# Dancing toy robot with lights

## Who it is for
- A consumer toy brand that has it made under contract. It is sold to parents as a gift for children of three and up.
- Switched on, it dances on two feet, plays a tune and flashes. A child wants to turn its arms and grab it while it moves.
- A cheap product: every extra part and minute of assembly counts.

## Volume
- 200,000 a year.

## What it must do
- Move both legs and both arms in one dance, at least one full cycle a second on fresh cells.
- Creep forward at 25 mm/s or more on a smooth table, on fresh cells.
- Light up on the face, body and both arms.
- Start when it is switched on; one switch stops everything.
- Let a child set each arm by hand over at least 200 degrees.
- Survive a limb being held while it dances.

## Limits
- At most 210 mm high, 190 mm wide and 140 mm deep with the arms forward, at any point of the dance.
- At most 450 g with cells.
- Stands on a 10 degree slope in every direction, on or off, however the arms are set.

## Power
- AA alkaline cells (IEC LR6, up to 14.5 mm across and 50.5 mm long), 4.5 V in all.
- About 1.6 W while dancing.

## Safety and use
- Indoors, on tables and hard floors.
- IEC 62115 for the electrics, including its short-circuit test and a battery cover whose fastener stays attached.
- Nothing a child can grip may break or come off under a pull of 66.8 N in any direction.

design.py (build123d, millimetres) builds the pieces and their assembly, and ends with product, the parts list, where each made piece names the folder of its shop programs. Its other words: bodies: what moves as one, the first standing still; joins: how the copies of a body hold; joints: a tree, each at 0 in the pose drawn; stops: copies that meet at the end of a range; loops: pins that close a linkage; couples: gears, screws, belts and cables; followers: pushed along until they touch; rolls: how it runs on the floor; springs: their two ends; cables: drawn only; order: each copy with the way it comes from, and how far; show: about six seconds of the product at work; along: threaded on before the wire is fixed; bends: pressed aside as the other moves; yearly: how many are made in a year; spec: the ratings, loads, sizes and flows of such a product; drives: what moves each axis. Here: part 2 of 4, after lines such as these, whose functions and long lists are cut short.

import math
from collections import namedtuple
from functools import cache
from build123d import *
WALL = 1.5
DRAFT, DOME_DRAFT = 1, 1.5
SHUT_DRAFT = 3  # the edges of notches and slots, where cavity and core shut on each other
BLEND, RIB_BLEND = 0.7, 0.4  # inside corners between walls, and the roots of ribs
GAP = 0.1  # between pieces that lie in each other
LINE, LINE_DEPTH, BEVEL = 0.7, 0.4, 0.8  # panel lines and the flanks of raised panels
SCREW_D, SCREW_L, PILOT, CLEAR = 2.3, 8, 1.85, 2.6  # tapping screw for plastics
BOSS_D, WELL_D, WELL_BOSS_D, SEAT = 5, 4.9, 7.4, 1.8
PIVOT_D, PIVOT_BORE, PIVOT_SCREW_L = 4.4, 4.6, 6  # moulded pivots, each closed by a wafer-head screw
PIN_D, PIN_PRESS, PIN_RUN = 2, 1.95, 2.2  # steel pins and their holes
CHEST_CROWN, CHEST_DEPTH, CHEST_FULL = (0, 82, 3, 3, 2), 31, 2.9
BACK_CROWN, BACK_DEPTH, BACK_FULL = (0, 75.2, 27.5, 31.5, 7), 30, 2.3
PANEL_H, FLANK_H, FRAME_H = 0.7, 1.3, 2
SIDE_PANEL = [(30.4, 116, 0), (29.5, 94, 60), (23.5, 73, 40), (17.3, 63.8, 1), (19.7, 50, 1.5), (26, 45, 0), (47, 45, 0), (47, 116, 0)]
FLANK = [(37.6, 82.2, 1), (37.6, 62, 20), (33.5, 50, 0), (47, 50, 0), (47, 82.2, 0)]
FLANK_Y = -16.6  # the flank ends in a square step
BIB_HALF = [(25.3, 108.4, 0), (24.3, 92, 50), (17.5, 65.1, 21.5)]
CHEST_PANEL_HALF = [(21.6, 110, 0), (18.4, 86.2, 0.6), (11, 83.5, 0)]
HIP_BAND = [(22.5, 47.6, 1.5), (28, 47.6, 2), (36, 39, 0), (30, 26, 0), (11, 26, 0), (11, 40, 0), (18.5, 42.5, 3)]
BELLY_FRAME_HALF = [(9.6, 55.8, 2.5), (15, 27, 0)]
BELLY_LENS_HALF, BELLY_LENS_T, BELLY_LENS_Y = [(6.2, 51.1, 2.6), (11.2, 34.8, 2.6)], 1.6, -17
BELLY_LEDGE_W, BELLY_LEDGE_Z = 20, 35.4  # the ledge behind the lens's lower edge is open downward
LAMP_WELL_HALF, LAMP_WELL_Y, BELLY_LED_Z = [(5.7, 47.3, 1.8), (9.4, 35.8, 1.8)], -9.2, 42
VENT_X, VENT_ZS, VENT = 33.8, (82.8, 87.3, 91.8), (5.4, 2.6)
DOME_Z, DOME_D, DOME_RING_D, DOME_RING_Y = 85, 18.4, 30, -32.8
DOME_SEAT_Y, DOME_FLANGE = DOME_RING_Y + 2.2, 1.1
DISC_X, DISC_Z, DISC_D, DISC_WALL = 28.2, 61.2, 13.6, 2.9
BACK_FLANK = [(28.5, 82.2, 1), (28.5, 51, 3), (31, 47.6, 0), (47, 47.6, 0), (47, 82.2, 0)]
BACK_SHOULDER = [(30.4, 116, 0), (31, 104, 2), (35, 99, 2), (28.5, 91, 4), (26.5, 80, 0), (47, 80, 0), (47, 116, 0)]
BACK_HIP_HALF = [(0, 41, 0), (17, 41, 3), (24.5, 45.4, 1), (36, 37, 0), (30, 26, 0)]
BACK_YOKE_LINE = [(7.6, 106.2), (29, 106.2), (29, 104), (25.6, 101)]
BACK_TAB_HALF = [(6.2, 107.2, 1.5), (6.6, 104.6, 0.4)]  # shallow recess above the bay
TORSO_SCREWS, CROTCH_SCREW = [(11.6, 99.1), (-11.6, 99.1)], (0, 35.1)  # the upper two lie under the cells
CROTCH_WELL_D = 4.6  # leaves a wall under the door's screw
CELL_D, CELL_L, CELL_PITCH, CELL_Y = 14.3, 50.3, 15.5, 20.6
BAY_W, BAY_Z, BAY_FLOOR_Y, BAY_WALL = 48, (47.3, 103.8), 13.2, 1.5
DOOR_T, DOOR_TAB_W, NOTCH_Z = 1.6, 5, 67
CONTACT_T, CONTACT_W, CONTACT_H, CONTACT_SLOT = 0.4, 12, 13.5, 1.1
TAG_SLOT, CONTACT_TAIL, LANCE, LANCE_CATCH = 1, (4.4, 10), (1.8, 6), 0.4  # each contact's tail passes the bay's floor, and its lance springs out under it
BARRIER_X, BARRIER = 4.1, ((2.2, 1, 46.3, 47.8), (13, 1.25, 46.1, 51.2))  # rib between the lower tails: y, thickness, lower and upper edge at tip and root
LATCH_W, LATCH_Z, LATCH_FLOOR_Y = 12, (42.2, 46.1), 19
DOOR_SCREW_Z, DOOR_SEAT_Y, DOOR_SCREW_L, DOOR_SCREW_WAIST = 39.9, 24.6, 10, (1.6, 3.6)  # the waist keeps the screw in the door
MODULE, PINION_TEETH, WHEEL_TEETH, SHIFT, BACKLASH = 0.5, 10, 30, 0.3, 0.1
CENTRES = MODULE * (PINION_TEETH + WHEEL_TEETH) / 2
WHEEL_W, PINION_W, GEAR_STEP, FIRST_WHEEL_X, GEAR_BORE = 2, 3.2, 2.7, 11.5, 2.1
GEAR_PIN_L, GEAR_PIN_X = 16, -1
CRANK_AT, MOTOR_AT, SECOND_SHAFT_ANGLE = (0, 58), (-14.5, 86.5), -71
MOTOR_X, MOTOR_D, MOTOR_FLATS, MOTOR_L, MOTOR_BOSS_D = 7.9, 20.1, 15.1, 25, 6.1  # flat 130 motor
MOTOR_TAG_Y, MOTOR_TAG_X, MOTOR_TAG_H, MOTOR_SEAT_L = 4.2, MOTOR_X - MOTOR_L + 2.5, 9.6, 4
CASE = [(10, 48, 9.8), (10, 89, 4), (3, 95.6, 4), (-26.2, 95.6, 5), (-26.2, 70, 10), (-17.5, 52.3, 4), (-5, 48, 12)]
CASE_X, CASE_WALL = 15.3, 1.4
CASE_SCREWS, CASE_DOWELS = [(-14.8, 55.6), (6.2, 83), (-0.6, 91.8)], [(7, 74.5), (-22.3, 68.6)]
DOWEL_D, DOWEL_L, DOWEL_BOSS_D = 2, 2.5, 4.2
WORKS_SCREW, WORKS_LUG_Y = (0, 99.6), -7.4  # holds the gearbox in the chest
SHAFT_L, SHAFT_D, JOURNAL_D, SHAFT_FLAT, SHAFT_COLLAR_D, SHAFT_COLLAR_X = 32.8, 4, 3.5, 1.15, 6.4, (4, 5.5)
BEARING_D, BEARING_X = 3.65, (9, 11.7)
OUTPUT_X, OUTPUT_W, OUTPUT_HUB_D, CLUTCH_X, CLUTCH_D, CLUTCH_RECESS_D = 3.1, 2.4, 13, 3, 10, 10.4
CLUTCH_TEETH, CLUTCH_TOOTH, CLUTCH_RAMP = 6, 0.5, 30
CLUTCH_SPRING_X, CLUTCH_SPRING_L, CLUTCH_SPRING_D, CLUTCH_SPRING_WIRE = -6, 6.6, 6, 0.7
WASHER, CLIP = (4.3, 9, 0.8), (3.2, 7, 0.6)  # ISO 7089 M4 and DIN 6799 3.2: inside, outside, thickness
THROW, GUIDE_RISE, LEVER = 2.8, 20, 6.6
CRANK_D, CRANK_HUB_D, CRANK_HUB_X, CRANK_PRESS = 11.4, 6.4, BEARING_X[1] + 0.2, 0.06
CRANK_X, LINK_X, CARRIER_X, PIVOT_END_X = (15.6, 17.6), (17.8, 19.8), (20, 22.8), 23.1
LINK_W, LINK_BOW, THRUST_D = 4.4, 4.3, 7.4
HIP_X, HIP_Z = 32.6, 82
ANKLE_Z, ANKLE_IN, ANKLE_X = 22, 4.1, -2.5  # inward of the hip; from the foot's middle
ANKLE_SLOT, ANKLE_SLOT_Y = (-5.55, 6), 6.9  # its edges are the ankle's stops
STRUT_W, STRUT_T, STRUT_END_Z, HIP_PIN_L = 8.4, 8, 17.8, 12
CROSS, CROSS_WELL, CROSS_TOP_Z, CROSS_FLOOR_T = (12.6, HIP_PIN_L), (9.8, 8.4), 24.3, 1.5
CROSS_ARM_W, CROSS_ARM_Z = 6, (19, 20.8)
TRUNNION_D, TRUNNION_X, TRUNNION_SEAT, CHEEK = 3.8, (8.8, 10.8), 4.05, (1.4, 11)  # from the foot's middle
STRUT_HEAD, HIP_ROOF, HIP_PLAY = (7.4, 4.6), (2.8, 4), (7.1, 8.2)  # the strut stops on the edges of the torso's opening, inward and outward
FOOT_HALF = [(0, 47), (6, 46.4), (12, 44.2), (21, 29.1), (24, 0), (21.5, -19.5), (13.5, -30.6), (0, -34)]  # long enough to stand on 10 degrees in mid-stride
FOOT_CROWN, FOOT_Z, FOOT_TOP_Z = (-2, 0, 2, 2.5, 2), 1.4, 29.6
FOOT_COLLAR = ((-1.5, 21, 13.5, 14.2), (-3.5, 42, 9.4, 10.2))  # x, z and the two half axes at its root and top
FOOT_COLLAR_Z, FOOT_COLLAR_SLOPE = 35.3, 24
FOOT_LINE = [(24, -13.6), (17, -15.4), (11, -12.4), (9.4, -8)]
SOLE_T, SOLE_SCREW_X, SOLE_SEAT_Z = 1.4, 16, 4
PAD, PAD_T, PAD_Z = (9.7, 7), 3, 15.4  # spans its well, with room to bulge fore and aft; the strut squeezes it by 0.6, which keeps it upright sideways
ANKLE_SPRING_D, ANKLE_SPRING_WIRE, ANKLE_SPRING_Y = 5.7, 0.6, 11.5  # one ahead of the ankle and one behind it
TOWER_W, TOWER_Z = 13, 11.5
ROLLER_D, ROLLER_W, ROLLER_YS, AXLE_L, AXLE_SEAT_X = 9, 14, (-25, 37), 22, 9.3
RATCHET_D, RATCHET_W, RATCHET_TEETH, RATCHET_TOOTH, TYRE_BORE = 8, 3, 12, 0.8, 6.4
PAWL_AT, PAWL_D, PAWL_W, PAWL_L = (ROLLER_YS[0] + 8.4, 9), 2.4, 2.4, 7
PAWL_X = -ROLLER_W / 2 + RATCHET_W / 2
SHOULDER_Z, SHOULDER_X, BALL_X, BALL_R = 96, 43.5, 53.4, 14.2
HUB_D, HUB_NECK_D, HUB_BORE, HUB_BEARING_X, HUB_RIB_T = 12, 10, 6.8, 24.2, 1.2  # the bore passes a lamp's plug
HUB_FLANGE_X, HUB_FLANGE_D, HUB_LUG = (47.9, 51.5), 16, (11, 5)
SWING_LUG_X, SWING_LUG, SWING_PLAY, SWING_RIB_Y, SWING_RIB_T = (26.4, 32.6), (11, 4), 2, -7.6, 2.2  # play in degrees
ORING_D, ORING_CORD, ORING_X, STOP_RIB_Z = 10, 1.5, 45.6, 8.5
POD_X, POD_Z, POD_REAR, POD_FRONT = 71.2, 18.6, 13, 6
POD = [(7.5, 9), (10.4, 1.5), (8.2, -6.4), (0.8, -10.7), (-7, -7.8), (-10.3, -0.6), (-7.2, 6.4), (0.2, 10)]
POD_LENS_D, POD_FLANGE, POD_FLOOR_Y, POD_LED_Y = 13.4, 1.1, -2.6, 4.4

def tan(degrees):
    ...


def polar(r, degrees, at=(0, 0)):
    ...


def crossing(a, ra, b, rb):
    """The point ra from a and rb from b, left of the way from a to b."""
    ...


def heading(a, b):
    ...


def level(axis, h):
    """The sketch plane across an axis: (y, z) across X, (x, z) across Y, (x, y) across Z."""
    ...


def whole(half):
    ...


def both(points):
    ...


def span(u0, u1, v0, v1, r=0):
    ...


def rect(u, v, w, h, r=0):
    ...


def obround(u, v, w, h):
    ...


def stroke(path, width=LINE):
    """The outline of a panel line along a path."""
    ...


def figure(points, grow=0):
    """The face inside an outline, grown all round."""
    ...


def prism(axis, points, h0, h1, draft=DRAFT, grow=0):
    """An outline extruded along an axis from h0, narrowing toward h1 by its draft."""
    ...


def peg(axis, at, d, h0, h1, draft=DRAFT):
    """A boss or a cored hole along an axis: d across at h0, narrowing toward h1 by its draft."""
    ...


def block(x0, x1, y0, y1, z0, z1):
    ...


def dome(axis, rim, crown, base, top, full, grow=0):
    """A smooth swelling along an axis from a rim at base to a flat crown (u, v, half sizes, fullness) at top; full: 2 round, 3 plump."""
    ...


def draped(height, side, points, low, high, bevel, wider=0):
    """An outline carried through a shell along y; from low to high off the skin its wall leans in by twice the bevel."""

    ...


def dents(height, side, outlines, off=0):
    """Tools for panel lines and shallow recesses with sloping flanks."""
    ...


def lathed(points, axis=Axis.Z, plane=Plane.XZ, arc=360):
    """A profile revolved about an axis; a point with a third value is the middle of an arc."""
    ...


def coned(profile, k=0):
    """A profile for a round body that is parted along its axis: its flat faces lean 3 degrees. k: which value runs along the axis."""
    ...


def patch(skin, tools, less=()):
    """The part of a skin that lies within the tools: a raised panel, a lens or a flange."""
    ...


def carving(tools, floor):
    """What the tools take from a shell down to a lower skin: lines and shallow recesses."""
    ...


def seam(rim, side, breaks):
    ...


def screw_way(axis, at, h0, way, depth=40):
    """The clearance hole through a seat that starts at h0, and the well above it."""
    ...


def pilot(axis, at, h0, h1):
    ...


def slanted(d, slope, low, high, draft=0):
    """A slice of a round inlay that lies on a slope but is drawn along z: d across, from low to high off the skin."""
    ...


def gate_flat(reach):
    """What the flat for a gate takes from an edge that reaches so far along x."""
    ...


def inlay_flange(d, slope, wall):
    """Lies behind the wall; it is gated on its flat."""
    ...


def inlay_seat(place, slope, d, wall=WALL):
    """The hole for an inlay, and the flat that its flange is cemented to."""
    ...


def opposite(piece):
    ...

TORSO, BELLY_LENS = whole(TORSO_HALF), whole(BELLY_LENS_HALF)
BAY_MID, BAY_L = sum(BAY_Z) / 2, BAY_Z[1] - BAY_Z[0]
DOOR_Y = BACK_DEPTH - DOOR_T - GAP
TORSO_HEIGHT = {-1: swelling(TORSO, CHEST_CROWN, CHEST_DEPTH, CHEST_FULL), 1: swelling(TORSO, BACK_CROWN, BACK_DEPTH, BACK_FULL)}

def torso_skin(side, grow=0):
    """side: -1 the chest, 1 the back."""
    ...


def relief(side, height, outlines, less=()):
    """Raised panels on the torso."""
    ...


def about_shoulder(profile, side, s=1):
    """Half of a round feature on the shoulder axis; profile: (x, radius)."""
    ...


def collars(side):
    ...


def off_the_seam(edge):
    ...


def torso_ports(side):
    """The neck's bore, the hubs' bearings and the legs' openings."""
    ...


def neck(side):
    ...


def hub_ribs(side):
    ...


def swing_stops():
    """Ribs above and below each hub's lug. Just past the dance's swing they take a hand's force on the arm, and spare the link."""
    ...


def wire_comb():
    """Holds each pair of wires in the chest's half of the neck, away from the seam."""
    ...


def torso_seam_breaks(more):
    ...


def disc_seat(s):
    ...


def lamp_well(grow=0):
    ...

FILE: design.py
def belly_seat():
    """The lens's recess. It ends on a flat ledge, which the lens's lower edge stands on."""
    ledge = BELLY_LENS_Y + GAP / 2
    with BuildPart() as seat:
        add(prism("Y", BELLY_LENS, -8, -34, -0.6, GAP))
        split(bisect_by=level("Y", ledge), keep=Keep.TOP)
        add(prism("Y", span(-BELLY_LEDGE_W / 2, BELLY_LEDGE_W / 2, 30, BELLY_LEDGE_Z), ledge, -34, -0.6))
        add(torso_skin(-1, FRAME_H - BELLY_LENS_T - GAP), mode=Mode.SUBTRACT)
    return seat.part


def cradle():
    """Ribs and cheeks that seat the gear case."""
    with BuildPart() as ribs:
        add([prism("Y", rib, 0, -32, -0.6) for rib in both(span(12.6, 13.6, 45.2, 74))])
        add(prism("X", CASE, -20, 20, 0, GAP), mode=Mode.SUBTRACT)
        add([prism("Y", cheek, -16, -32, -0.6) for cheek in both(span(CASE_X + 0.25, CASE_X + 1.45, 66, 74))])
    return ribs.part


def make_torso_front():
    vents = [obround(s * VENT_X, z, *VENT) for s in (1, -1) for z in VENT_ZS]
    ring = [(0, -26), (DOME_RING_D / 2 + 1.5, -26), (DOME_RING_D / 2 + 1.2, -28.6), (DOME_D / 2 + 1, DOME_RING_Y), (0, DOME_RING_Y)]
    dome_hole = [(0, -25), (DOME_D / 2 + 1.8, -25), (DOME_D / 2 + 1.6, DOME_SEAT_Y), (DOME_D / 2 + GAP, DOME_SEAT_Y), (DOME_D / 2 + GAP, -34), (0, -34)]
    with BuildPart() as room:
        add(torso_skin(-1, -WALL))
        add([*[peg("Y", at, BOSS_D, 0, -CHEST_DEPTH, -0.6) for at in TORSO_SCREWS], peg("Y", WORKS_SCREW, BOSS_D, WORKS_LUG_Y, -CHEST_DEPTH, -0.6)], mode=Mode.SUBTRACT)
        fillet(room.edges(Select.NEW), BLEND)
        add([peg("Y", CROTCH_SCREW, BOSS_D, 0, LAMP_WELL_Y), lamp_well(1.4)], mode=Mode.SUBTRACT)
        fillet(room.edges(Select.NEW).filter_by(off_the_seam), BLEND)
        add([cradle(), *swing_stops()], mode=Mode.SUBTRACT)
        fillet(room.edges(Select.NEW), RIB_BLEND)
        add(hub_ribs(-1), mode=Mode.SUBTRACT)
    with BuildPart() as shell:
        add(torso_skin(-1))
        add(relief(-1, PANEL_H, [*both(SIDE_PANEL), whole(BIB_HALF)], [*dents(TORSO_HEIGHT[-1], -1, [*vents, stroke([(0, 72), (0, 62)])], PANEL_H - 0.1), draped(TORSO_HEIGHT[-1], -1, whole(CHEST_PANEL_HALF), -0.2, PANEL_H + 0.3, -BEVEL / 2)]))
        add(collars(-1))
        fillet(shell.edges(Select.NEW).filter_by(off_the_seam), RIB_BLEND)
        flanks = relief(-1, FLANK_H, both(FLANK), [block(-50, 50, FLANK_Y, -40, 40, 90)])
        hip_bands, belly_frame = relief(-1, FLANK_H, both(HIP_BAND)), relief(-1, FRAME_H, [whole(BELLY_FRAME_HALF)])
        add([flanks, hip_bands, belly_frame, Pos(0, 0, DOME_Z) * lathed(ring, Axis.Y, Plane.XY), neck(-1)])
        add([room.part, *torso_ports(-1)], mode=Mode.SUBTRACT)
        add(wire_comb())
        belly = [belly_seat(), lamp_well(), peg("Y", (0, BELLY_LED_Z), 5.1, LAMP_WELL_Y + 2, LAMP_WELL_Y - 1, 0)]
        disc_seats = [tool for s in (1, -1) for tool in inlay_seat(*disc_seat(s), DISC_D, DISC_WALL)]
        pilots = [*[pilot("Y", at, 0, -17) for at in TORSO_SCREWS], pilot("Y", CROTCH_SCREW, 0, -7.2), pilot("Y", WORKS_SCREW, WORKS_LUG_Y, -24.5)]
        add([Pos(0, 0, DOME_Z) * lathed(dome_hole, Axis.Y, Plane.XY), *belly, *disc_seats, seam(TORSO, -1, torso_seam_breaks), *pilots], mode=Mode.SUBTRACT)
    return shell.part


def bay_block(grow):
    return prism("Y", rect(0, BAY_MID, BAY_W, BAY_L, 0.6), BAY_FLOOR_Y - grow, BACK_DEPTH + 3, -0.5, grow)


def tail_barrier():
    """A rib under the bay's floor: a pin pushed in beside a leg cannot lie across the tails of both lower contacts."""
    with BuildPart() as rib:
        loft([level("Y", y) * figure(span(BARRIER_X - t / 2, BARRIER_X + t / 2, low, high)) for y, t, low, high in BARRIER], ruled=True)
    return rib.part


def bay_walls():
    """The bay from inside the torso: round at its floor, and flared where it meets the back."""
    ribs = [prism("Y", rib, CASE[0][0] + GAP, BAY_FLOOR_Y - 1, -DRAFT) for rib in both(span(8, 9.2, 58, 86))]  # hold the gear case in its cradle
    with BuildPart() as walls:
        add(bay_block(BAY_WALL))
        add(block(-40, 40, BACK_DEPTH - WALL + GAP / 2, BACK_DEPTH + 4, 30, 115))
        fillet(walls.edges(Select.NEW), BLEND + GAP)
        fillet(walls.faces().sort_by(Axis.Y)[0].edges(), BAY_WALL + RIB_BLEND)
        add([*[peg("Y", at, WELL_D + 1.9, 0, BAY_FLOOR_Y - 1, -0.6) for at in TORSO_SCREWS], *ribs, tail_barrier()])
        fillet(walls.edges(Select.NEW), RIB_BLEND)
    return walls.part


def latch_pocket(grow=0):
    return prism("Y", span(-LATCH_W / 2, LATCH_W / 2, *LATCH_Z), LATCH_FLOOR_Y - grow, BACK_DEPTH + 3, -0.6, grow)


def door_screw_recess(grow=0):
    return prism("Y", whole([(3.4, LATCH_Z[0] + 1, 0), (4.4, DOOR_SCREW_Z - 3, 0)]), DOOR_SEAT_Y - grow, BACK_DEPTH + 3, -3, grow)


def bay_void():
    """The bay with its dividers, the slots for the contacts and the pocket for the door's tongue."""
    end, half = CONTACT_SLOT + 1.4, CONTACT_W / 2 + GAP
    with BuildPart() as void:
        add(bay_block(0))
        for k, z in ((1, BAY_Z[1]), (-1, BAY_Z[0])):  # the single contact lies at the top left and at the bottom right
            ends = [span(*xs, z - k * end, z - k * CONTACT_SLOT) for xs in ((-26, -CELL_PITCH - 4.6), (-CELL_PITCH + 4.6, -4.6), (4.6, CELL_PITCH - 4.6), (CELL_PITCH + 4.6, 26))]
            stops = [span(k * a, k * b, z - k * (end - 0.3), z + k) for a, b in ((-26, -CELL_PITCH - half), (half, CELL_PITCH - half), (CELL_PITCH + half, 26))]
            add([prism("Y", rib, BAY_FLOOR_Y - 0.5, DOOR_Y, 0.5, 0.05) for rib in ends + stops], mode=Mode.SUBTRACT)
        add([prism("Y", rect(s * CELL_PITCH / 2, BAY_MID, 1.2, BAY_L - 2 * end + 1), BAY_FLOOR_Y - 0.5, CELL_Y - 2, 0.6) for s in (1, -1)], mode=Mode.SUBTRACT)
        fillet(void.edges().group_by(Axis.Y)[0].filter_by(lambda edge: edge.length > BAY_W), BLEND)  # along the cells
        add([latch_pocket(), door_screw_recess(), prism("Y", span(-LATCH_W / 2, LATCH_W / 2, LATCH_Z[1] - 1, BAY_Z[0] + 0.5), DOOR_Y, BACK_DEPTH + 3, -0.6)])
        add(prism("Y", obround(BAY_W / 2 + 0.5, NOTCH_Z, 4, 6), DOOR_Y + 0.6, BACK_DEPTH + 2, 0))  # nail notch
    return void.part


def door_windows():
    """Slots through the bay's top wall, which form the ledges for the door's tabs. They lean on the three sides that lie in the bay."""
    root, half, top = BAY_FLOOR_Y - BAY_WALL - 0.5, DOOR_TAB_W / 2 + 0.35, BAY_Z[1] + 1.85
    lean, draft = [(DOOR_Y - root) * tan(angle) for angle in (SHUT_DRAFT, 0.5)]
    with BuildPart() as slot:
        loft([level("Y", root) * figure(span(-half - lean, half + lean, BAY_Z[1] - lean, top + draft)), level("Y", DOOR_Y) * figure(span(-half, half, BAY_Z[1], top))], ruled=True)
    return [Pos(s * CELL_PITCH, 0, 0) * slot.part for s in (1, -1)]


def make_torso_rear():
    with BuildPart() as room:
        add(torso_skin(1, -WALL))
        add(peg("Y", CROTCH_SCREW, WELL_BOSS_D, 0, BACK_DEPTH, -0.6), mode=Mode.SUBTRACT)
        fillet(room.edges(Select.NEW).filter_by(off_the_seam), BLEND)
        add([bay_walls(), latch_pocket(1.3), door_screw_recess(1.4), peg("Y", (0, DOOR_SCREW_Z), BOSS_D, DOOR_SEAT_Y - DOOR_SCREW_L - 0.3, BACK_DEPTH, -DRAFT)], mode=Mode.SUBTRACT)
        add([patch(rib, block(-30, 30, -1, BAY_FLOOR_Y + RIB_BLEND, 80, 110)) for rib in hub_ribs(1)], mode=Mode.SUBTRACT)
    with BuildPart() as shell:
        add(torso_skin(1))
        add(relief(1, PANEL_H, both(BACK_SHOULDER)))
        add(collars(1))
        fillet(shell.edges(Select.NEW).filter_by(off_the_seam), RIB_BLEND)
        add([relief(1, FLANK_H, [*both(BACK_FLANK), whole(BACK_HIP_HALF)]), neck(1)])
        add(carving(dents(TORSO_HEIGHT[1], 1, [*both(stroke(BACK_YOKE_LINE)), whole(BACK_TAB_HALF)]), torso_skin(1, -LINE_DEPTH)), mode=Mode.SUBTRACT)
        add([room.part, *torso_ports(1)], mode=Mode.SUBTRACT)
        add(seam(TORSO, 1, torso_seam_breaks))
        screw_ways = [tool for at in TORSO_SCREWS for tool in screw_way("Y", at, 0, 1, BAY_FLOOR_Y + 0.5)]
        crotch_way = [peg("Y", CROTCH_SCREW, CLEAR, -1, SEAT + 1, 0), crotch_well()]
        door_pilot = pilot("Y", (0, DOOR_SCREW_Z), DOOR_SEAT_Y, DOOR_SEAT_Y - DOOR_SCREW_L + 1)
        add([bay_void(), *door_windows(), *tag_slots(), *screw_ways, *crotch_way, door_pilot], mode=Mode.SUBTRACT)
    return shell.part


def crotch_well(grow=0):
    """The lowest screw's well, open downward."""
    return prism("Y", obround(0, CROTCH_SCREW[1] - 4, CROTCH_WELL_D, CROTCH_WELL_D + 8), SEAT - grow, BACK_DEPTH, -0.6, grow)


def tag_slots():
    """The ways of the contacts' tails through the bay's floor."""
    w = CONTACT_TAIL[0] / 2 + 0.2
    slots = [span(x - w, x + w, z - k * TAG_SLOT, z + k * 0.3) for k, z in ((1, BAY_Z[1]), (-1, BAY_Z[0])) for x in (k * CELL_PITCH, -k * CELL_PITCH / 2)]
    return [prism("Y", slot, BAY_FLOOR_Y - BAY_WALL - 0.5, BAY_FLOOR_Y + 0.3, 0) for slot in slots]


def make_battery_door():
    y0, y1, leg = DOOR_Y + GAP / 2, BACK_DEPTH, 1
    z0, z1, low = LATCH_Z[0] + 0.25, LATCH_Z[1] - 0.25, LATCH_FLOOR_Y + 3
    tab = DOOR_SEAT_Y + 1.6
    latch = [(y1, BAY_Z[0] + 1), (y0, BAY_Z[0] + 1), (y0, z1), (low, z1 - 0.15), (low, z0 + 0.35), (DOOR_SEAT_Y, z0), (tab, z0), (tab, z0 + leg), (low + 1.2, z0 + leg + 0.25), (low + 1.2, z1 - leg - 0.15), (y1, z1 - leg)]
    with BuildPart() as door:
        add(prism("Y", rect(0, BAY_MID, BAY_W - 0.1, BAY_L - 0.1, 0.6), y0, y1, 0))
        add([prism("Y", span(s * CELL_PITCH - DOOR_TAB_W / 2, s * CELL_PITCH + DOOR_TAB_W / 2, BAY_Z[1] - 0.4, BAY_Z[1] + 1.7), y0 - 1.4, y0 - 0.3, 0) for s in (1, -1)])
        pads = [rect(s * CELL_PITCH, BAY_MID + k * (BAY_L - GAP - 1.2) / 2, DOOR_TAB_W, 1.2) for s in (1, -1) for k in (1, -1)]  # close the contacts' slots
        add([prism("Y", pad, y0 - 1.4, y0 + 0.5, 0) for pad in pads])
        with BuildSketch(level("X", 0)):  # the folded tongue that carries the screw's tab
            Polygon(*latch, align=None)
        extrude(amount=LATCH_W / 2 - 0.4, both=True)
        add(prism("Y", [(-2.9, z0 + 0.5, 0), (-2.9, DOOR_SCREW_Z - 2.7, 2), (2.9, DOOR_SCREW_Z - 2.7, 2), (2.9, z0 + 0.5, 0)], DOOR_SEAT_Y, tab, 0))
        add(peg("Y", (0, DOOR_SCREW_Z), DOOR_SCREW_WAIST[0] + 0.3, DOOR_SEAT_Y, tab, 0), mode=Mode.SUBTRACT)  # narrower than the thread, which cuts its way through
    return door.part


def make_chest_dome():
    r, h = DOME_D / 2, DOME_SEAT_Y - DOME_RING_Y
    with BuildPart() as lens:
        add(lathed([(r + DOME_FLANGE, -1.1), (r + DOME_FLANGE, 0), (r, 0), (r, h + 0.2), (r - 0.9, h + 0.5), (5.6, h + 1.9), (5.2, h + 1.7), (2.9, h + 3.1, 0), (0.5, h + 3.7), (0, h + 3.7), (0, h + 2.1), (0.5, h + 2.1), (2.6, h + 1.6, 0), (5, h + 0.2), (r - 1.4, h - 1), (r - 1.35, -1.1)]))
        with BuildSketch(Plane.XY.offset(h), mode=Mode.PRIVATE) as rays:
            with PolarLocations(7, 16):
                Rectangle(2.4, 0.45)
        add(carving(extrude(rays.sketch, 3, mode=Mode.PRIVATE), lathed([(0, h - 1), (r, h - 1), (r, h - 0.25), (5, h + 1.8), (0, h + 1.8)])), mode=Mode.SUBTRACT)
    return lens.part


def make_side_disc():
    slope, wall = disc_seat(1)[1], DISC_WALL
    with BuildPart() as disc:
        add(slanted(DISC_D, slope, -wall, 0.9, 1.5))
        add(inlay_flange(DISC_D, slope, wall))
        add(slanted(DISC_D - 3, slope, -wall - 1, -1.3, 2), mode=Mode.SUBTRACT)
        add(slanted(DISC_D - 2.4, slope, 0.55, 1.2), mode=Mode.SUBTRACT)
        add(slanted(5.2, slope, 0.3, 1.1))
        add(slanted(3, slope, 0.8, 1.4), mode=Mode.SUBTRACT)
        add([Rot(-slope, 0, 0) * Pos(*polar(4.1, a), 0) * Rot(slope, 0, 0) * slanted(1.5, slope, 0.2, 1.2) for a in range(45, 360, 90)], mode=Mode.SUBTRACT)
    return disc.part


def make_belly_lens():
    with BuildPart() as lens:
        add(patch(torso_skin(-1, FRAME_H - GAP / 2), prism("Y", BELLY_LENS, -8, -34, -0.6)))
        add(torso_skin(-1, FRAME_H - BELLY_LENS_T - GAP / 2), mode=Mode.SUBTRACT)
        split(bisect_by=level("Y", BELLY_LENS_Y), keep=Keep.TOP)
    return lens.part


def coil(outer, wire, length):
    with BuildPart() as spring:
        with BuildSketch():
            Circle(outer / 2)
            Circle(outer / 2 - wire, mode=Mode.SUBTRACT)
        extrude(amount=length)
    return spring.part


# ---------------------------------------------------------------- gearbox; the round pieces are drawn about z
FIRST_AT = (MOTOR_AT[0], MOTOR_AT[1] - CENTRES)
SECOND_AT = polar(CENTRES, SECOND_SHAFT_ANGLE, FIRST_AT)
GEARS_AT = [FIRST_AT, SECOND_AT, crossing(SECOND_AT, CENTRES, CRANK_AT, CENTRES)]
GEAR_XS = [FIRST_WHEEL_X - k * GEAR_STEP for k in range(3)]
GUIDE_AT = (CRANK_AT[0], CRANK_AT[1] + GUIDE_RISE)
LINK_L = math.dist(CRANK_AT, (LEVER, SHOULDER_Z))
OUTPUT_HUB_X, WASHER_X = CLUTCH_SPRING_X + CLUTCH_SPRING_L, CLUTCH_SPRING_X - WASHER[2]
GROOVE_X = WASHER_X - CLIP[2], WASHER_X + GAP / 2


@cache
def spur(teeth, shift):
    """The face of an involute gear with a pressure angle of 20 degrees and a tooth on +x."""
    pitch = MODULE * teeth / 2
    base, root, tip = pitch * math.cos(math.radians(20)), pitch - MODULE * (1.25 - shift), pitch + MODULE * (1 + shift)

    def half(r):
        involute = lambda a: math.tan(a) - a
        thick = MODULE * (math.pi / 2 + 2 * shift * tan(20)) - BACKLASH / 2
        return math.degrees(thick / (2 * pitch) + involute(math.radians(20)) - involute(math.acos(min(base / r, 1))))

    flank = [base, (2 * base + tip) / 3, tip]
    with BuildSketch() as gear:
        with BuildLine():
            for k in range(teeth):
                a, step = 360 * k / teeth, 360 / teeth
                ThreePointArc(*[polar(r, a - half(r)) for r in flank])
                Line(polar(tip, a - half(tip)), polar(tip, a + half(tip)))
                ThreePointArc(*[polar(r, a + half(r)) for r in flank])
                Polyline(polar(base, a + half(base)), polar(root, a + half(base) + 0.1 * step), polar(root, a + step - half(base) - 0.1 * step), polar(base, a + step - half(base)))
        make_face()
    return gear.sketch


def make_pinion():
    with BuildPart() as pinion:
        extrude(spur(PINION_TEETH, SHIFT), PINION_W, (0, 0, 1))
        add(lead_in_bore(PIN_PRESS, 0, PINION_W), mode=Mode.SUBTRACT)
    return pinion.part


def lead_in_bore(d, z0, z1, lead=0.3):
    r = d / 2
    return lathed([(0, z0), (r + lead, z0), (r, z0 + lead), (r, z1 - lead), (r + lead, z1), (0, z1)])


def make_compound_gear():
    with BuildPart() as gear:
        extrude(spur(WHEEL_TEETH, -SHIFT), WHEEL_W, (0, 0, 1))
        extrude(spur(PINION_TEETH, SHIFT), PINION_W, (0, 0, -1))
        add(lead_in_bore(GEAR_BORE, -PINION_W, WHEEL_W), mode=Mode.SUBTRACT)
    return gear.part


def clutch_teeth(r0, r1, grow=0):
    """Radial ridges with ramps for flanks, hanging from the clutch disc's face."""
    h, crest = CLUTCH_TOOTH + grow, 0.2
    foot = crest + h / tan(CLUTCH_RAMP)
    with BuildPart() as ridge:
        with BuildSketch(Plane.YZ.offset(r0)):
            Polygon((-foot, CLUTCH_X), (-crest, CLUTCH_X - h), (crest, CLUTCH_X - h), (foot, CLUTCH_X), align=None)
        extrude(amount=r1 - r0)
    return [Rot(0, 0, 360 * k / CLUTCH_TEETH) * ridge.part for k in range(CLUTCH_TEETH)]


def make_output_gear():
    """Slides on the round shaft, so no spline binds when the ridges lift it against the spring."""
    with BuildPart() as gear:
        extrude(Pos(0, 0, OUTPUT_X) * spur(WHEEL_TEETH, -SHIFT), OUTPUT_W, (0, 0, 1))
        add(peg("Z", (0, 0), OUTPUT_HUB_D, OUTPUT_X, OUTPUT_HUB_X))
        add(peg("Z", (0, 0), CLUTCH_RECESS_D, CLUTCH_X, OUTPUT_X + OUTPUT_W, -DRAFT), mode=Mode.SUBTRACT)
        add(clutch_teeth(CLUTCH_D / 2 - 1.9, CLUTCH_D / 2, 0.01), mode=Mode.SUBTRACT)
        add(lead_in_bore(SHAFT_D + 0.15, OUTPUT_HUB_X, CLUTCH_X), mode=Mode.SUBTRACT)
    return gear.part


def make_clutch_disc():
    low, high = SHAFT_COLLAR_X
    seat = SHAFT_COLLAR_D / 2 - 0.04  # pressed onto the knurled collar
    with BuildPart() as disc:
        add(peg("Z", (0, 0), CLUTCH_D, CLUTCH_X, high, 0))
        add(clutch_teeth(CLUTCH_D / 2 - 1.6, CLUTCH_D / 2 - 0.2))
        add(lathed([(0, low), (seat, low), (seat, high - 0.3), (seat + 0.3, high), (0, high)]), mode=Mode.SUBTRACT)
        add(lead_in_bore(SHAFT_D + 0.15, CLUTCH_X, low), mode=Mode.SUBTRACT)
        add(Rot(0, 0, 90) * gate_flat(CLUTCH_RECESS_D / 2), mode=Mode.SUBTRACT)  # between two ridges
    return disc.part


def make_clutch_spring():
    return coil(CLUTCH_SPRING_D, CLUTCH_SPRING_WIRE, CLUTCH_SPRING_L)


def shaft_profile():
    """Two journals, the body for output gear and spring, and the collar that carries the clutch disc."""
    tip, end, r, collar, (low, high) = SHAFT_L / 2, JOURNAL_D / 2, SHAFT_D / 2, SHAFT_COLLAR_D / 2, SHAFT_COLLAR_X
    right = [(0, -tip), (end - 0.2, -tip), (end, 0.3 - tip), (end, -BEARING_X[0]), (r, 0.5 - BEARING_X[0])]
    middle = [(r, low - 0.2), (r + 0.2, low), (collar - 0.2, low), (collar, low + 0.2), (collar, high - 0.2), (collar - 0.2, high), (end + 0.2, high), (end, high + 0.2)]
    return [*right, *middle, (end, tip - 0.3), (end - 0.2, tip), (0, tip)]


def beyond_flat(s, less=0):
    """What the flat takes from an end of the crankshaft. The two flats face opposite ways, which sets the cranks half a turn apart."""
    return block(-SHAFT_D, SHAFT_D, s * (less - SHAFT_FLAT), -s * SHAFT_D, s * CRANK_HUB_X, s * SHAFT_L)

def make_crankshaft():
    with BuildPart() as shaft:
        add(lathed(shaft_profile()))
        add([beyond_flat(1), beyond_flat(-1)], mode=Mode.SUBTRACT)
        with BuildSketch(Plane.XY.offset(GROOVE_X[0])):
            Circle(SHAFT_D)
            Circle(CLIP[0] / 2, mode=Mode.SUBTRACT)
        extrude(amount=GROOVE_X[1] - GROOVE_X[0], mode=Mode.SUBTRACT)
    return shaft.part


def make_crank():
    bore, mouth = (JOURNAL_D - CRANK_PRESS) / 2, CRANK_HUB_X
    with BuildPart() as socket:  # pressed onto the flat as far as the floor
        add(lathed([(0, mouth), (bore + 0.3, mouth), (bore, mouth + 0.3), (bore, SHAFT_L / 2), (0, SHAFT_L / 2)]))
        add(beyond_flat(1, CRANK_PRESS / 2), mode=Mode.SUBTRACT)
        add(prism("X", [(-SHAFT_FLAT - 0.3, mouth, 0), (0.1 - SHAFT_FLAT, mouth + 0.4, 0), (0, mouth, 0)], -1.2, 1.2, 0))
    with BuildPart() as crank:
        add(peg("Z", (0, 0), CRANK_HUB_D, CRANK_X[0], mouth, 0.5))
        add(peg("Z", (0, 0), CRANK_D, *CRANK_X, 0))
        add(peg("Z", (0, -THROW), PIVOT_D, CRANK_X[1], PIVOT_END_X, 0.5))
        chamfer([crank.faces().sort_by(Axis.Z)[k].outer_wire().edge() for k in (0, -1)], 0.3)
        add(socket.part, mode=Mode.SUBTRACT)
        add(pilot("Z", (0, -THROW), PIVOT_END_X, PIVOT_END_X - PIVOT_SCREW_L - 0.7), mode=Mode.SUBTRACT)
    return crank.part


def motor_outline(grow):
    """The flat 130 can, with its corners cut straight."""
    (y, z), a, b = MOTOR_AT, MOTOR_D / 2 + grow, MOTOR_FLATS / 2 + grow
    return [(y + i * u, z + k * v, r) for i, k, way in ((1, 1, 1), (-1, 1, -1), (-1, -1, 1), (1, -1, -1)) for u, v, r in ((a, 3.8, 8), (6.8 + grow, b, 0.5))[::way]]


def lug_notch():
    return peg("Y", WORKS_SCREW, CLEAR, WORKS_LUG_Y - 1, WORKS_LUG_Y + SEAT + 1, 0)


def case_half(s, bosses, posts, keep):
    """A half of the gear case with the crankshaft's bearing, the leg's guide post and half of the lug.
    Inside it bosses stand against the wall and posts on the floor; keep: what else stands there."""
    floor, (b0, b1), bore = s * (CASE_X - CASE_WALL), BEARING_X, BEARING_D / 2
    well, face, r = CRANK_HUB_D / 2 + 0.3, LINK_X[1], THRUST_D / 2
    bearing = [(b0, 0), (b0, bore + 0.3), (b0 + 0.3, bore), (b1, bore), (b1, well), (CASE_X, well + 0.1), (CASE_X, 0)]
    thrust = [(CASE_X - GAP, 0), (CASE_X - GAP, r + 0.05), (face - 0.3, r), (face, r - 0.3), (face, 0)]  # wider than the carrier's slot, so the plate glides on it
    with BuildPart() as room:
        add(prism("X", CASE, 0, floor, 0.5, -CASE_WALL))
        add([*bosses, *[peg("X", at, DOWEL_BOSS_D, 0, s * CASE_X, -0.6) for at in CASE_DOWELS]], mode=Mode.SUBTRACT)
        fillet(room.edges(Select.NEW).filter_by(lambda edge: edge.bounding_box().size.X > CASE_WALL), BLEND + GAP)
        add(peg("X", CRANK_AT, CRANK_HUB_D + 3.4, s * b0, s * CASE_X, -DRAFT), mode=Mode.SUBTRACT)
        fillet(room.faces().sort_by(Axis.X, reverse=s > 0)[0].edges(), BLEND)
        add(posts, mode=Mode.SUBTRACT)
        fillet(room.edges(Select.NEW).filter_by(lambda edge: s * edge.center().X > GAP), RIB_BLEND)
        add(keep, mode=Mode.SUBTRACT)
    with BuildPart() as half:
        add(prism("X", CASE, 0, s * CASE_X, 0.5))
        fillet(half.faces().sort_by(Axis.X, reverse=s > 0)[0].edges(), BLEND + CASE_WALL)
        add(prism("X", span(WORKS_LUG_Y, WORKS_LUG_Y + SEAT, CASE[2][1] - 1, WORKS_SCREW[1] + 3.4), 0, s * 4.6, 0.5))
        fillet(half.edges(Select.NEW).filter_by(Plane.YZ, reverse=True), BLEND)
        add(Pos(0, *GUIDE_AT) * lathed([(s * x, y) for x, y in thrust], Axis.X, Plane.XY))
        fillet(half.edges(Select.NEW), RIB_BLEND)
        add(peg("X", GUIDE_AT, PIVOT_D + 0.1, s * CASE_X, s * PIVOT_END_X, 0.5))
        add(room.part, mode=Mode.SUBTRACT)
        add([Pos(0, *CRANK_AT) * lathed([(s * x, y) for x, y in bearing], Axis.X, Plane.XY), lug_notch()], mode=Mode.SUBTRACT)
        add(pilot("X", GUIDE_AT, s * PIVOT_END_X, s * CASE_X), mode=Mode.SUBTRACT)
    return half.part


def tag_slot():
    """Lets the motor's tags and their wires out of the top of the case, away from all that moves."""
    return prism("X", rect(MOTOR_AT[0], CASE[2][1], 2 * MOTOR_TAG_Y + 2.5, 4.7), MOTOR_X - MOTOR_L + 1, 0, -SHUT_DRAFT)


def gear_post_cores():
    return [peg("X", at, PIN_RUN, GEAR_PIN_X - 1.5, -CASE_X - 1, -0.6) for at in GEARS_AT]


def make_gear_case():
    end = MOTOR_X - MOTOR_L - GAP
    posts = [peg("X", at, 4, x - PINION_W - 0.2, -CASE_X, -0.5) for at, x in zip(GEARS_AT, GEAR_XS)]
    bosses = [peg("X", at, BOSS_D, 0, -CASE_X, -0.6) for at in CASE_SCREWS]
    rib = prism("X", rect(MOTOR_AT[0] + MOTOR_D / 2 + 0.85, MOTOR_AT[1] - 2.5, 1.2, 8), 0, -CASE_X, -0.5)
    with BuildPart() as case:
        add(case_half(-1, bosses, posts, [rib]))
        add([patch(post, block(0, CASE_X, -30, 30, 40, 100)) for post in posts])
        add(prism("X", motor_outline(1.25), CASE_WALL - CASE_X, end - 1.4))  # pocket for the motor's end cap
        add(prism("X", motor_outline(GAP / 2), end, -CASE_X + CASE_WALL + BLEND + GAP, -DRAFT), mode=Mode.SUBTRACT)
        add([peg("X", MOTOR_AT, MOTOR_BOSS_D + GAP, end, end - 2, 0), tag_slot()], mode=Mode.SUBTRACT)
        add([peg("X", at, DOWEL_D, 0, DOWEL_L, 3) for at in CASE_DOWELS])
        add([peg("X", at, PIN_D + GAP / 2, GEAR_PIN_X, x, -0.6) for at, x in zip(GEARS_AT, GEAR_XS)], mode=Mode.SUBTRACT)
        add([*gear_post_cores(), *[pilot("X", at, 0, -12) for at in CASE_SCREWS]], mode=Mode.SUBTRACT)
    return case.part


def motor_collar():
    """Seats the front of the motor's can; it is open below, where the first gear passes."""
    mouth = MOTOR_X - MOTOR_SEAT_L
    bore = [peg("X", MOTOR_AT, MOTOR_D + 0.15, mouth, CASE_X, 0.6), peg("X", MOTOR_AT, MOTOR_D + 1, mouth, mouth + 0.5, 45)]
    with BuildPart() as collar:
        add(peg("X", MOTOR_AT, MOTOR_D + 3.2, mouth, CASE_X, -DRAFT))
        add(patch(prism("X", rect(*MOTOR_AT, 2 * MOTOR_D, MOTOR_FLATS + 0.15), mouth, CASE_X, 0.6), bore), mode=Mode.SUBTRACT)
        add(peg("X", MOTOR_AT, 2 * MOTOR_D, CASE_X - CASE_WALL, CASE_X, 0))  # the floor it stands on
        fillet(collar.edges(Select.NEW), RIB_BLEND)
        add(peg("X", FIRST_AT, MODULE * WHEEL_TEETH + 1.8, mouth, CASE_X), mode=Mode.SUBTRACT)
    return collar.part


def make_gear_cover():
    posts = [peg("X", at, GEAR_BORE + 1.85, x + WHEEL_W + 0.2, CASE_X, -0.6) for at, x in zip(GEARS_AT, GEAR_XS)]
    presses = [peg("X", (MOTOR_AT[0] + k * 5.8, MOTOR_AT[1] + 3.4), 2.6, MOTOR_X + GAP, CASE_X, -DRAFT) for k in (1, -1)]  # hold the motor in its pocket
    with BuildPart() as cover:
        add(case_half(1, [peg("X", at, WELL_BOSS_D - 0.4, 0, CASE_X, -0.6) for at in CASE_SCREWS], [*posts[1:], *presses], [posts[0], motor_collar()]))
        add([peg("X", at, 4.4, CASE_X, CASE_X + 1.1) for at in GEARS_AT])
        add([peg("X", at, GEAR_BORE, GEAR_PIN_X + GEAR_PIN_L + 0.3, x, -0.6) for at, x in zip(GEARS_AT, GEAR_XS)], mode=Mode.SUBTRACT)
        add(peg("X", MOTOR_AT, PIN_D + 1.2, CASE_X - 2, CASE_X + 1, 0), mode=Mode.SUBTRACT)  # the shaft touches nothing
        add([peg("X", at, DOWEL_D + GAP, 0, 9, 0.5) for at in CASE_DOWELS], mode=Mode.SUBTRACT)
        for at in CASE_SCREWS:
            add(screw_way("X", at, 0, 1, CASE_X + 1), mode=Mode.SUBTRACT)
    return cover.part


def make_arm_link():
    with BuildPart() as link:
        with BuildSketch():
            with BuildLine(mode=Mode.PRIVATE) as spine:
                ThreePointArc((0, 0), (LINK_L / 2, -LINK_BOW), (LINK_L, 0))  # bowed round the guide post
            SlotArc(spine.edge(), LINK_W)
            with Locations((0, 0), (LINK_L, 0)):
                Circle(PIVOT_BORE / 2 + 1.3)
                Circle(PIVOT_BORE / 2, mode=Mode.SUBTRACT)
        extrude(amount=LINK_X[1] - LINK_X[0])
    return link.part


def make_shoulder_hub():
    r, neck_r, groove, (f0, f1) = HUB_D / 2, HUB_NECK_D / 2, ORING_CORD / 2 + 0.3, HUB_FLANGE_X
    face, back, front = CARRIER_X[0], HUB_BEARING_X - 0.3, HUB_BEARING_X + HUB_RIB_T + 0.4
    bearing = [(face, 0), (face, neck_r + 1.5), (back - 0.6, neck_r + 1.5), (back, neck_r + 0.9), (back, neck_r), (front, neck_r), (front, r - 0.5), (front + 0.5, r)]
    outer = [(ORING_X - groove, r), (ORING_X - groove, ORING_D / 2), (ORING_X + groove, ORING_D / 2), (ORING_X + groove, r), (f0, r), (f0, HUB_FLANGE_D / 2), (f1, HUB_FLANGE_D / 2), (f1, 0)]
    with BuildPart() as hub:
        add(lathed(bearing + outer, Axis.X, Plane.XY))
        add(peg("X", (LEVER, 0), PIVOT_D + 1.6, face, back, 0))
        add(peg("X", (LEVER, 0), PIVOT_D, face, LINK_X[0] - 0.3, 0))
        add(block(f0 + 0.3, f1, -r, -HUB_LUG[0], -HUB_LUG[1] / 2, HUB_LUG[1] / 2))  # stops the arm on the hub
        add(block(*SWING_LUG_X, 1 - r, -SWING_LUG[0], -SWING_LUG[1] / 2, SWING_LUG[1] / 2))  # stops the hub in the chest
        add(hub_cores(), mode=Mode.SUBTRACT)
    return hub.part


def hub_cores():
    return [peg("X", (0, 0), HUB_BORE, LINK_X[0] - 1, HUB_FLANGE_X[1] + 1, 0.5), pilot("X", (LEVER, 0), LINK_X[0] - 1, HUB_BEARING_X)]


# ---------------------------------------------------------------- legs and feet, drawn for the left side
FOOT = whole(FOOT_HALF)
AXLE_Z = ROLLER_D / 2


def make_leg_carrier():
    """Drawn at mid-stroke, with its eye on the crankshaft's axis."""
    x0, x1 = CARRIER_X
    ear0, ear1 = STRUT_T / 2 + 0.2, HIP_PIN_L / 2
    under, top = (HIP_Z + h for h in HIP_ROOF)
    end, root = HIP_X + STRUT_HEAD[0] / 2 + 0.2, CRANK_AT[1] + 4
    plate = whole([(ear1, top, 1.5), (ear1, root - 1, 3), (4.2, CRANK_AT[1] - 4.2, 4.1)])
    channel = whole([(ear1, top, 1.5), (ear1, root, 0), (ear0 - 0.12, root, 0), (ear0 - 0.12, under, 0)])
    with BuildPart() as fork:
        add(prism("X", channel, x1, end, 0.5))
        add(prism("Y", [(x1, top, 0), (x1, root + 0.5, 0), (HIP_X - 4, HIP_Z - 6, 8), (end, HIP_Z - 3, 3), (end, top, 0)], -ear1, ear1, 0, 0.01), mode=Mode.INTERSECT)
    with BuildPart() as carrier:
        add([prism("X", plate, x0, x1, 0), fork.part])
        add([peg("X", CRANK_AT, PIVOT_BORE, x0, x1, 0), prism("X", obround(*GUIDE_AT, PIVOT_BORE + 0.1, PIVOT_BORE + 2 * THROW + 0.8), x0, x1, 0)], mode=Mode.SUBTRACT)
        add(hip_core(), mode=Mode.SUBTRACT)
    return carrier.part


def hip_core(reach=HIP_PIN_L):
    return peg("Y", (HIP_X, HIP_Z), PIN_PRESS, -HIP_PIN_L / 2, reach, 0)


def make_strut():
    """Drawn with the ankle on x = 0. An I section, widest at its lower end."""
    w = STRUT_W / 2
    outer = [(w, STRUT_END_Z, 0.6), (w, 37, 3), (2.7, 43, 6), (6.7, 55, 12), (7.2, 63, 12), (ANKLE_IN + 2, HIP_Z, 0)]
    inner = [(ANKLE_IN - 2, HIP_Z, 0), (-0.6, 63, 12), (-0.7, 55, 12), (-w, 44, 6), (-w, STRUT_END_Z, 0.6)]
    lower = [(-2.4, ANKLE_Z + 2.6, 0.6), (2.4, ANKLE_Z + 2.6, 0.6), (2.4, 36.6, 1), (1.4, 39.6, 0.3), (-2.4, 31.4, 0.6)]
    upper = [(-2.2, 35, 0.3), (0.6, 41.2, 0.6), (0.5, 43.4, 3), (4.5, 55.4, 6), (5, 63, 6), (4.7, 78, 0.5), (3.3, 78, 0.5), (1.6, 63, 6), (1.5, 54.6, 6), (-2.2, 43.6, 3)]  # a slanted rib stands between the pockets
    bore = lead_in_bore(PIN_RUN, -STRUT_T / 2, STRUT_T / 2)
    with BuildPart() as strut:
        for k in (1, -1):
            add([prism("Y", outer + inner, 0, k * STRUT_T / 2), prism("Y", rect(ANKLE_IN, HIP_Z, *STRUT_HEAD, 0.3), 0, k * STRUT_T / 2)])
            add([prism("Y", pocket, k * STRUT_T / 2, k * 1.2) for pocket in (lower, upper)], mode=Mode.SUBTRACT)
        with Locations([Pos(x, 0, z) * Rot(90, 0, 0) for x, z in ((ANKLE_IN, HIP_Z), (0, ANKLE_Z))]):
            add(bore, mode=Mode.SUBTRACT)
    return strut.part


def ankle_core():
    return peg("Y", (0, ANKLE_Z), PIN_PRESS, -HIP_PIN_L / 2, HIP_PIN_L, 0)


def spring_peg(at, z0, z1):
    return peg("Z", at, ANKLE_SPRING_D - 2 * ANKLE_SPRING_WIRE - 0.2, z0, z1, 6)


def make_ankle_cross():
    """The strut rolls on a pin in its well; it pitches on its trunnions in the foot, with an arm on each spring. Drawn with the ankle on x = 0."""
    middle, (x0, x1), (under, top) = -ANKLE_X, TRUNNION_X, CROSS_ARM_Z
    with BuildPart() as cross:
        add([prism("Z", rect(0, 0, *CROSS, 1), ANKLE_Z, z, 0.6) for z in (CROSS_TOP_Z, PAD_Z - CROSS_FLOOR_T)])
        add(prism("Z", obround(middle, 0, CROSS_ARM_W, 2 * ANKLE_SPRING_Y + CROSS_ARM_W), under, top, 0))
        add([spring_peg((middle, k * ANKLE_SPRING_Y), under, under - 1.6) for k in (1, -1)])
        add(prism("X", obround(0, ANKLE_Z, TRUNNION_D + 2.4, TRUNNION_D + 0.2), 0, middle + x0, 0))  # reaches across to the outer cheek
        add([peg("X", (0, ANKLE_Z), TRUNNION_D, middle + k * (x0 - 1), middle + k * x1, 0) for k in (1, -1)])
        chamfer([cross.faces().sort_by(Axis.X)[k].edge() for k in (0, -1)], 0.3)
        add([prism("Z", rect(0, 0, *CROSS_WELL, 0.3), PAD_Z, CROSS_TOP_Z, -0.6), ankle_core()], mode=Mode.SUBTRACT)
    return cross.part


def make_ankle_pad():
    with BuildPart() as pad:
        with BuildSketch():
            RectangleRounded(*PAD, 1)
        extrude(amount=PAD_T)
    return pad.part


@cache
def foot_skin(grow=0):
    return dome("Z", FOOT, FOOT_CROWN, FOOT_Z, FOOT_TOP_Z, 2.05, grow)


def foot_collar(grow=0):
    with BuildPart() as collar:
        for x, z, a, b in FOOT_COLLAR:
            with BuildSketch(Plane.XY.offset(z)):
                with Locations((x, 0)):
                    Ellipse(a + grow, b + grow)
        loft(ruled=True)
        split(bisect_by=Plane(Pos(ANKLE_X, 0, FOOT_COLLAR_Z + grow * 1.1) * Rot(0, -FOOT_COLLAR_SLOPE, 0)), keep=Keep.BOTTOM)
    return collar.part


SOLE_SCREWS = [(s * SOLE_SCREW_X, -2) for s in (1, -1)]
SOLE_TOP = FOOT_Z + SOLE_T
FOOT_RIM_Z, ANKLE_SPRING_L = SOLE_TOP + GAP, CROSS_ARM_Z[0] - SOLE_TOP
CHEEK_X = TRUNNION_X[0] + 0.3 + CHEEK[0] / 2


def cheeks():
    """They hold the trunnions; their turned ends brace them against a push on the foot's side."""
    inner, outer, end, w = CHEEK_X - CHEEK[0] / 2, CHEEK_X + CHEEK[0] / 2, CHEEK_X + 3, CHEEK[1] / 2
    half = [(inner, w, 1), (end, w, 0.6), (end, w - 1.3, 0.6), (outer, w - 1.3, 1)]
    return [prism("Z", outline, ANKLE_Z - 1.8, 42, -0.6) for outline in both([*half, *[(x, -y, r) for x, y, r in half[::-1]]])]


@cache
def foot_hull():
    """What the shells of both feet have in common."""
    posts = [prism("Z", rect(s * AXLE_SEAT_X, y, 1.3, 4, 0.5), AXLE_Z + PIN_RUN / 2, 30, -0.6) for s in (1, -1) for y in ROLLER_YS]  # bear on the axles
    with BuildPart() as room:
        add(foot_collar(-WALL))
        fillet(room.faces().sort_by(Axis.Z)[-1].edges(), BLEND)
        add(foot_skin(-WALL))
        fillet(room.edges(Select.NEW), BLEND + WALL)
        add([*posts, *cheeks(), *[peg("Z", at, BOSS_D, SOLE_SEAT_Z + SEAT, 30, -0.6) for at in SOLE_SCREWS]], mode=Mode.SUBTRACT)
        fillet(room.edges(Select.NEW), RIB_BLEND)
    with BuildPart() as shell:
        add(foot_skin())
        add(foot_collar())
        fillet(shell.edges(Select.NEW), BLEND)
        add(carving(prism("Z", stroke(FOOT_LINE), FOOT_Z + 1.2, 30, -0.6, -0.1), foot_skin(-LINE_DEPTH)), mode=Mode.SUBTRACT)
        split(bisect_by=level("Z", FOOT_RIM_Z), keep=Keep.TOP)
        add(room.part, mode=Mode.SUBTRACT)
        slot = prism("Z", span(*[ANKLE_X + x for x in ANKLE_SLOT], -ANKLE_SLOT_Y, ANKLE_SLOT_Y, 0.8), 28, 43, 0)
        trunnion_seats = prism("X", obround(0, ANKLE_Z - 1.5, TRUNNION_SEAT, TRUNNION_SEAT + 3), -TRUNNION_X[1] - 0.3, TRUNNION_X[1] + 0.3, 0)
        add([slot, trunnion_seats, *[pilot("Z", at, SOLE_SEAT_Z + SEAT, 17.5) for at in SOLE_SCREWS]], mode=Mode.SUBTRACT)
    return shell.part


def foot_shell(pawl_x):
    keeper = prism("Z", rect(pawl_x, PAWL_AT[0], PAWL_L - 0.6, 1.3, 0.5), PAWL_AT[1] + PAWL_D / 2 + 0.9, 30, -0.6)  # keeps the pawl in its seats
    with BuildPart() as shell:
        add(foot_hull())
        add(patch(foot_skin(-WALL / 2), keeper))
        fillet(shell.edges(Select.NEW), RIB_BLEND)
    return shell.part


def make_foot_shell_left():
    return foot_shell(PAWL_X)


def make_foot_shell_right():
    return opposite(foot_shell(-PAWL_X))  # both feet take the same sole


def sunk(outline, top, draft, grow, r):
    """A hollow down to the sole's plate, round at its floor."""
    with BuildPart() as hollow:
        add(prism("Z", outline, SOLE_TOP, top, draft, grow))
        fillet(hollow.faces().sort_by(Axis.Z)[0].edges(), r)
    return hollow.part


def make_sole():
    tower, root = rect(0, 0, 2 * CHEEK_X + 1.8, TOWER_W, 2.6), SOLE_TOP - GAP
    axle_seats = [prism("Z", rect(s * AXLE_SEAT_X, y, 2.4, 5.4, 0.5), root, AXLE_Z + 0.9) for s in (1, -1) for y in ROLLER_YS]
    pawl_seats = [prism("Z", rect(PAWL_X + k * (PAWL_W / 2 + 1.15), PAWL_AT[0], 1.8, 5.2, 0.5), root, PAWL_AT[1] + PAWL_D / 2 + 0.6) for k in (1, -1)]
    with BuildPart() as sole:
        add(prism("Z", FOOT, FOOT_Z, SOLE_TOP, DOME_DRAFT))
        add(prism("Z", FOOT, root, SOLE_TOP + 1.2, 3, -WALL - 0.35))  # lip inside the shell
        fillet(sole.edges(Select.NEW), RIB_BLEND)
        add(sunk(FOOT, SOLE_TOP + 1.2, 0, -WALL - 1.45, RIB_BLEND), mode=Mode.SUBTRACT)
        add(prism("Z", tower, root, TOWER_Z, 0.6))
        fillet(sole.edges(Select.NEW), BLEND)
        add([*axle_seats, *pawl_seats, *[peg("Z", at, WELL_BOSS_D, root, SOLE_SEAT_Z + SEAT) for at in SOLE_SCREWS]])
        fillet(sole.edges(Select.NEW), RIB_BLEND)
        add([prism("Z", rect(k * CHEEK_X, 0, CHEEK[0], TOWER_W - 4.6), TOWER_Z, ANKLE_Z - TRUNNION_SEAT / 2, 0.6) for k in (1, -1)])  # lie under the trunnions
        add([spring_peg((0, k * ANKLE_SPRING_Y), SOLE_TOP, SOLE_TOP + 2.4) for k in (1, -1)])
        add([prism("Z", rect(x / 2, y + k * 1.8, SOLE_SCREW_X - 2, 1.3), SOLE_TOP, SOLE_SEAT_Z + SEAT - 0.2) for x, y in SOLE_SCREWS for k in (1, -1)])  # carry the springs' load to the screws
        axle_slots = [prism("X", obround(y, AXLE_Z + 2, PIN_RUN, PIN_RUN + 4), -AXLE_L / 2, AXLE_L / 2, 0) for y in ROLLER_YS]
        windows = [prism("Z", rect(0, y, ROLLER_W + 0.8, ROLLER_D + 0.8, 0.5), FOOT_Z, SOLE_TOP + RIB_BLEND, 0) for y in ROLLER_YS]
        pawl_slot = prism("X", obround(PAWL_AT[0], PAWL_AT[1] + 2, PAWL_D + 0.25, PAWL_D + 4.2), PAWL_X - PAWL_L / 2, PAWL_X + PAWL_L / 2, 0)
        wells = [peg("Z", at, WELL_D, SOLE_SEAT_Z, FOOT_Z, -DRAFT) for at in SOLE_SCREWS]
        holes = [peg("Z", at, CLEAR, SOLE_SEAT_Z, SOLE_SEAT_Z + SEAT, 0) for at in SOLE_SCREWS]
        add([*axle_slots, *windows, pawl_slot, sunk(tower, TOWER_Z, -0.6, -1.8, BLEND), *wells, *holes], mode=Mode.SUBTRACT)
    return sole.part


def make_ankle_spring():
    return coil(ANKLE_SPRING_D, ANKLE_SPRING_WIRE, ANKLE_SPRING_L)


def make_roller():
    r, w = ROLLER_D / 2, ROLLER_W / 2
    with BuildPart() as roller:
        add(lathed([(0, -w), (r - 0.5, -w), (r - 0.1, 0.4 - w), (r, 0), (r - 0.1, w - 0.4), (r - 0.5, w), (0, w)]))
        add(lead_in_bore(PIN_PRESS, -w, w), mode=Mode.SUBTRACT)
    return roller.part


def make_ratchet_roller():
    w, step = ROLLER_W / 2, 360 / RATCHET_TEETH
    with BuildPart() as roller:
        with BuildSketch(Plane.XY.offset(-w)):
            Polygon(*[p for k in range(RATCHET_TEETH) for p in (polar(RATCHET_D / 2 - RATCHET_TOOTH, k * step), polar(RATCHET_D / 2, k * step), polar(RATCHET_D / 2, k * step + 4))], align=None)
        extrude(amount=RATCHET_W)
        add(peg("Z", (0, 0), TYRE_BORE - 0.05, RATCHET_W - w, w, 0.5))
        add(lead_in_bore(PIN_PRESS, -w, w), mode=Mode.SUBTRACT)
    return roller.part


def make_tyre():
    r, bore, w = ROLLER_D / 2, TYRE_BORE / 2 - 0.25, ROLLER_W / 2
    with BuildPart() as tyre:
        add(lathed([(bore, RATCHET_W - w + 0.4), (r - 0.3, RATCHET_W - w + 0.4), (r, RATCHET_W - w + 0.7), (r, w - 0.5), (r - 0.3, w - 0.2), (bore, w - 0.2)]))
    return tyre.part


RATCHET_TURN = 72  # a tooth's face stands just ahead of the pawl's nose


def make_pawl():
    """Drawn about its pivot, x along the robot's y."""
    hub = ROLLER_YS[0] - PAWL_AT[0], AXLE_Z - PAWL_AT[1]
    nose, top = polar(RATCHET_D / 2 - RATCHET_TOOTH + 0.13, RATCHET_TURN - 3, hub), polar(RATCHET_D / 2 + 1.6, RATCHET_TURN - 3, hub)
    with BuildPart() as pawl:
        with BuildSketch():
            Polygon(nose, (nose[0] + 1.3, nose[1] + 0.3), (0, -PAWL_D / 2 - 0.3), (0, PAWL_D / 2 + 0.3), top, align=None)
            Circle(PAWL_D / 2 + 0.5)
        extrude(amount=PAWL_W / 2, both=True)
        Cylinder(PAWL_D / 2, PAWL_L)
    return pawl.part


# ---------------------------------------------------------------- arms, drawn for the left side
POD_OUTLINE = [(POD_X + u, POD_Z + v) for u, v in POD]
POD_AT = POD_X - 0.4, POD_Z + 0.2


def half_round(profile, side, z=0):
    """Half of a round body about x, ahead of (-1) or behind (1) the shoulder's seam."""
    return Pos(0, 0, z - SHOULDER_Z) * about_shoulder(profile, side)


def half_post(x, profile, side):
    """Half of a round body about an upright axis; profile: (radius, z)."""
    return Pos(x, 0, 0) * Rot(0, 0, 90 - 90 * side) * lathed(coned(profile, 1), arc=180)


def ball(side, grow=0):
    r, start = BALL_R + grow, SHOULDER_X + 2.3 if grow >= 0 else HUB_FLANGE_X[0] - 0.3
    return half_round([(start, 0), (start, r - 1.3 + 0.5 * (grow < 0)), ((start + BALL_X) / 2, r - 0.3 + 0.1 * (grow < 0), 0), (BALL_X, r), (*polar(r, 55, (BALL_X, 0)), 0), polar(r, 20, (BALL_X, 0)), (polar(r, 20, (BALL_X, 0))[0], 0)], side)


def pod_neck(side, d, reach=20):
    way = heading((BALL_X, 0), (POD_X, POD_Z))
    return Pos(BALL_X, 0, 0) * Rot(0, 90 - way, 0) * half_post(0, [(0, 9), (d / 2, 9), (d / 2, reach), (0, reach)], side)


def pod(side, grow=0):
    if side > 0:
        return dome("Y", POD_OUTLINE, (POD_X - 0.5, POD_Z - 0.5, 1, 1, 2), 0, POD_REAR, 2.1, grow)
    return dome("Y", POD_OUTLINE, (POD_X + 0.4, POD_Z + 0.4, 0.9, 0.9, 2), 0, -POD_REAR, 2.6)


def pod_mouth():
    return prism("Y", POD_OUTLINE, POD_FLOOR_Y, -POD_FRONT - 4, -3, -2.6)
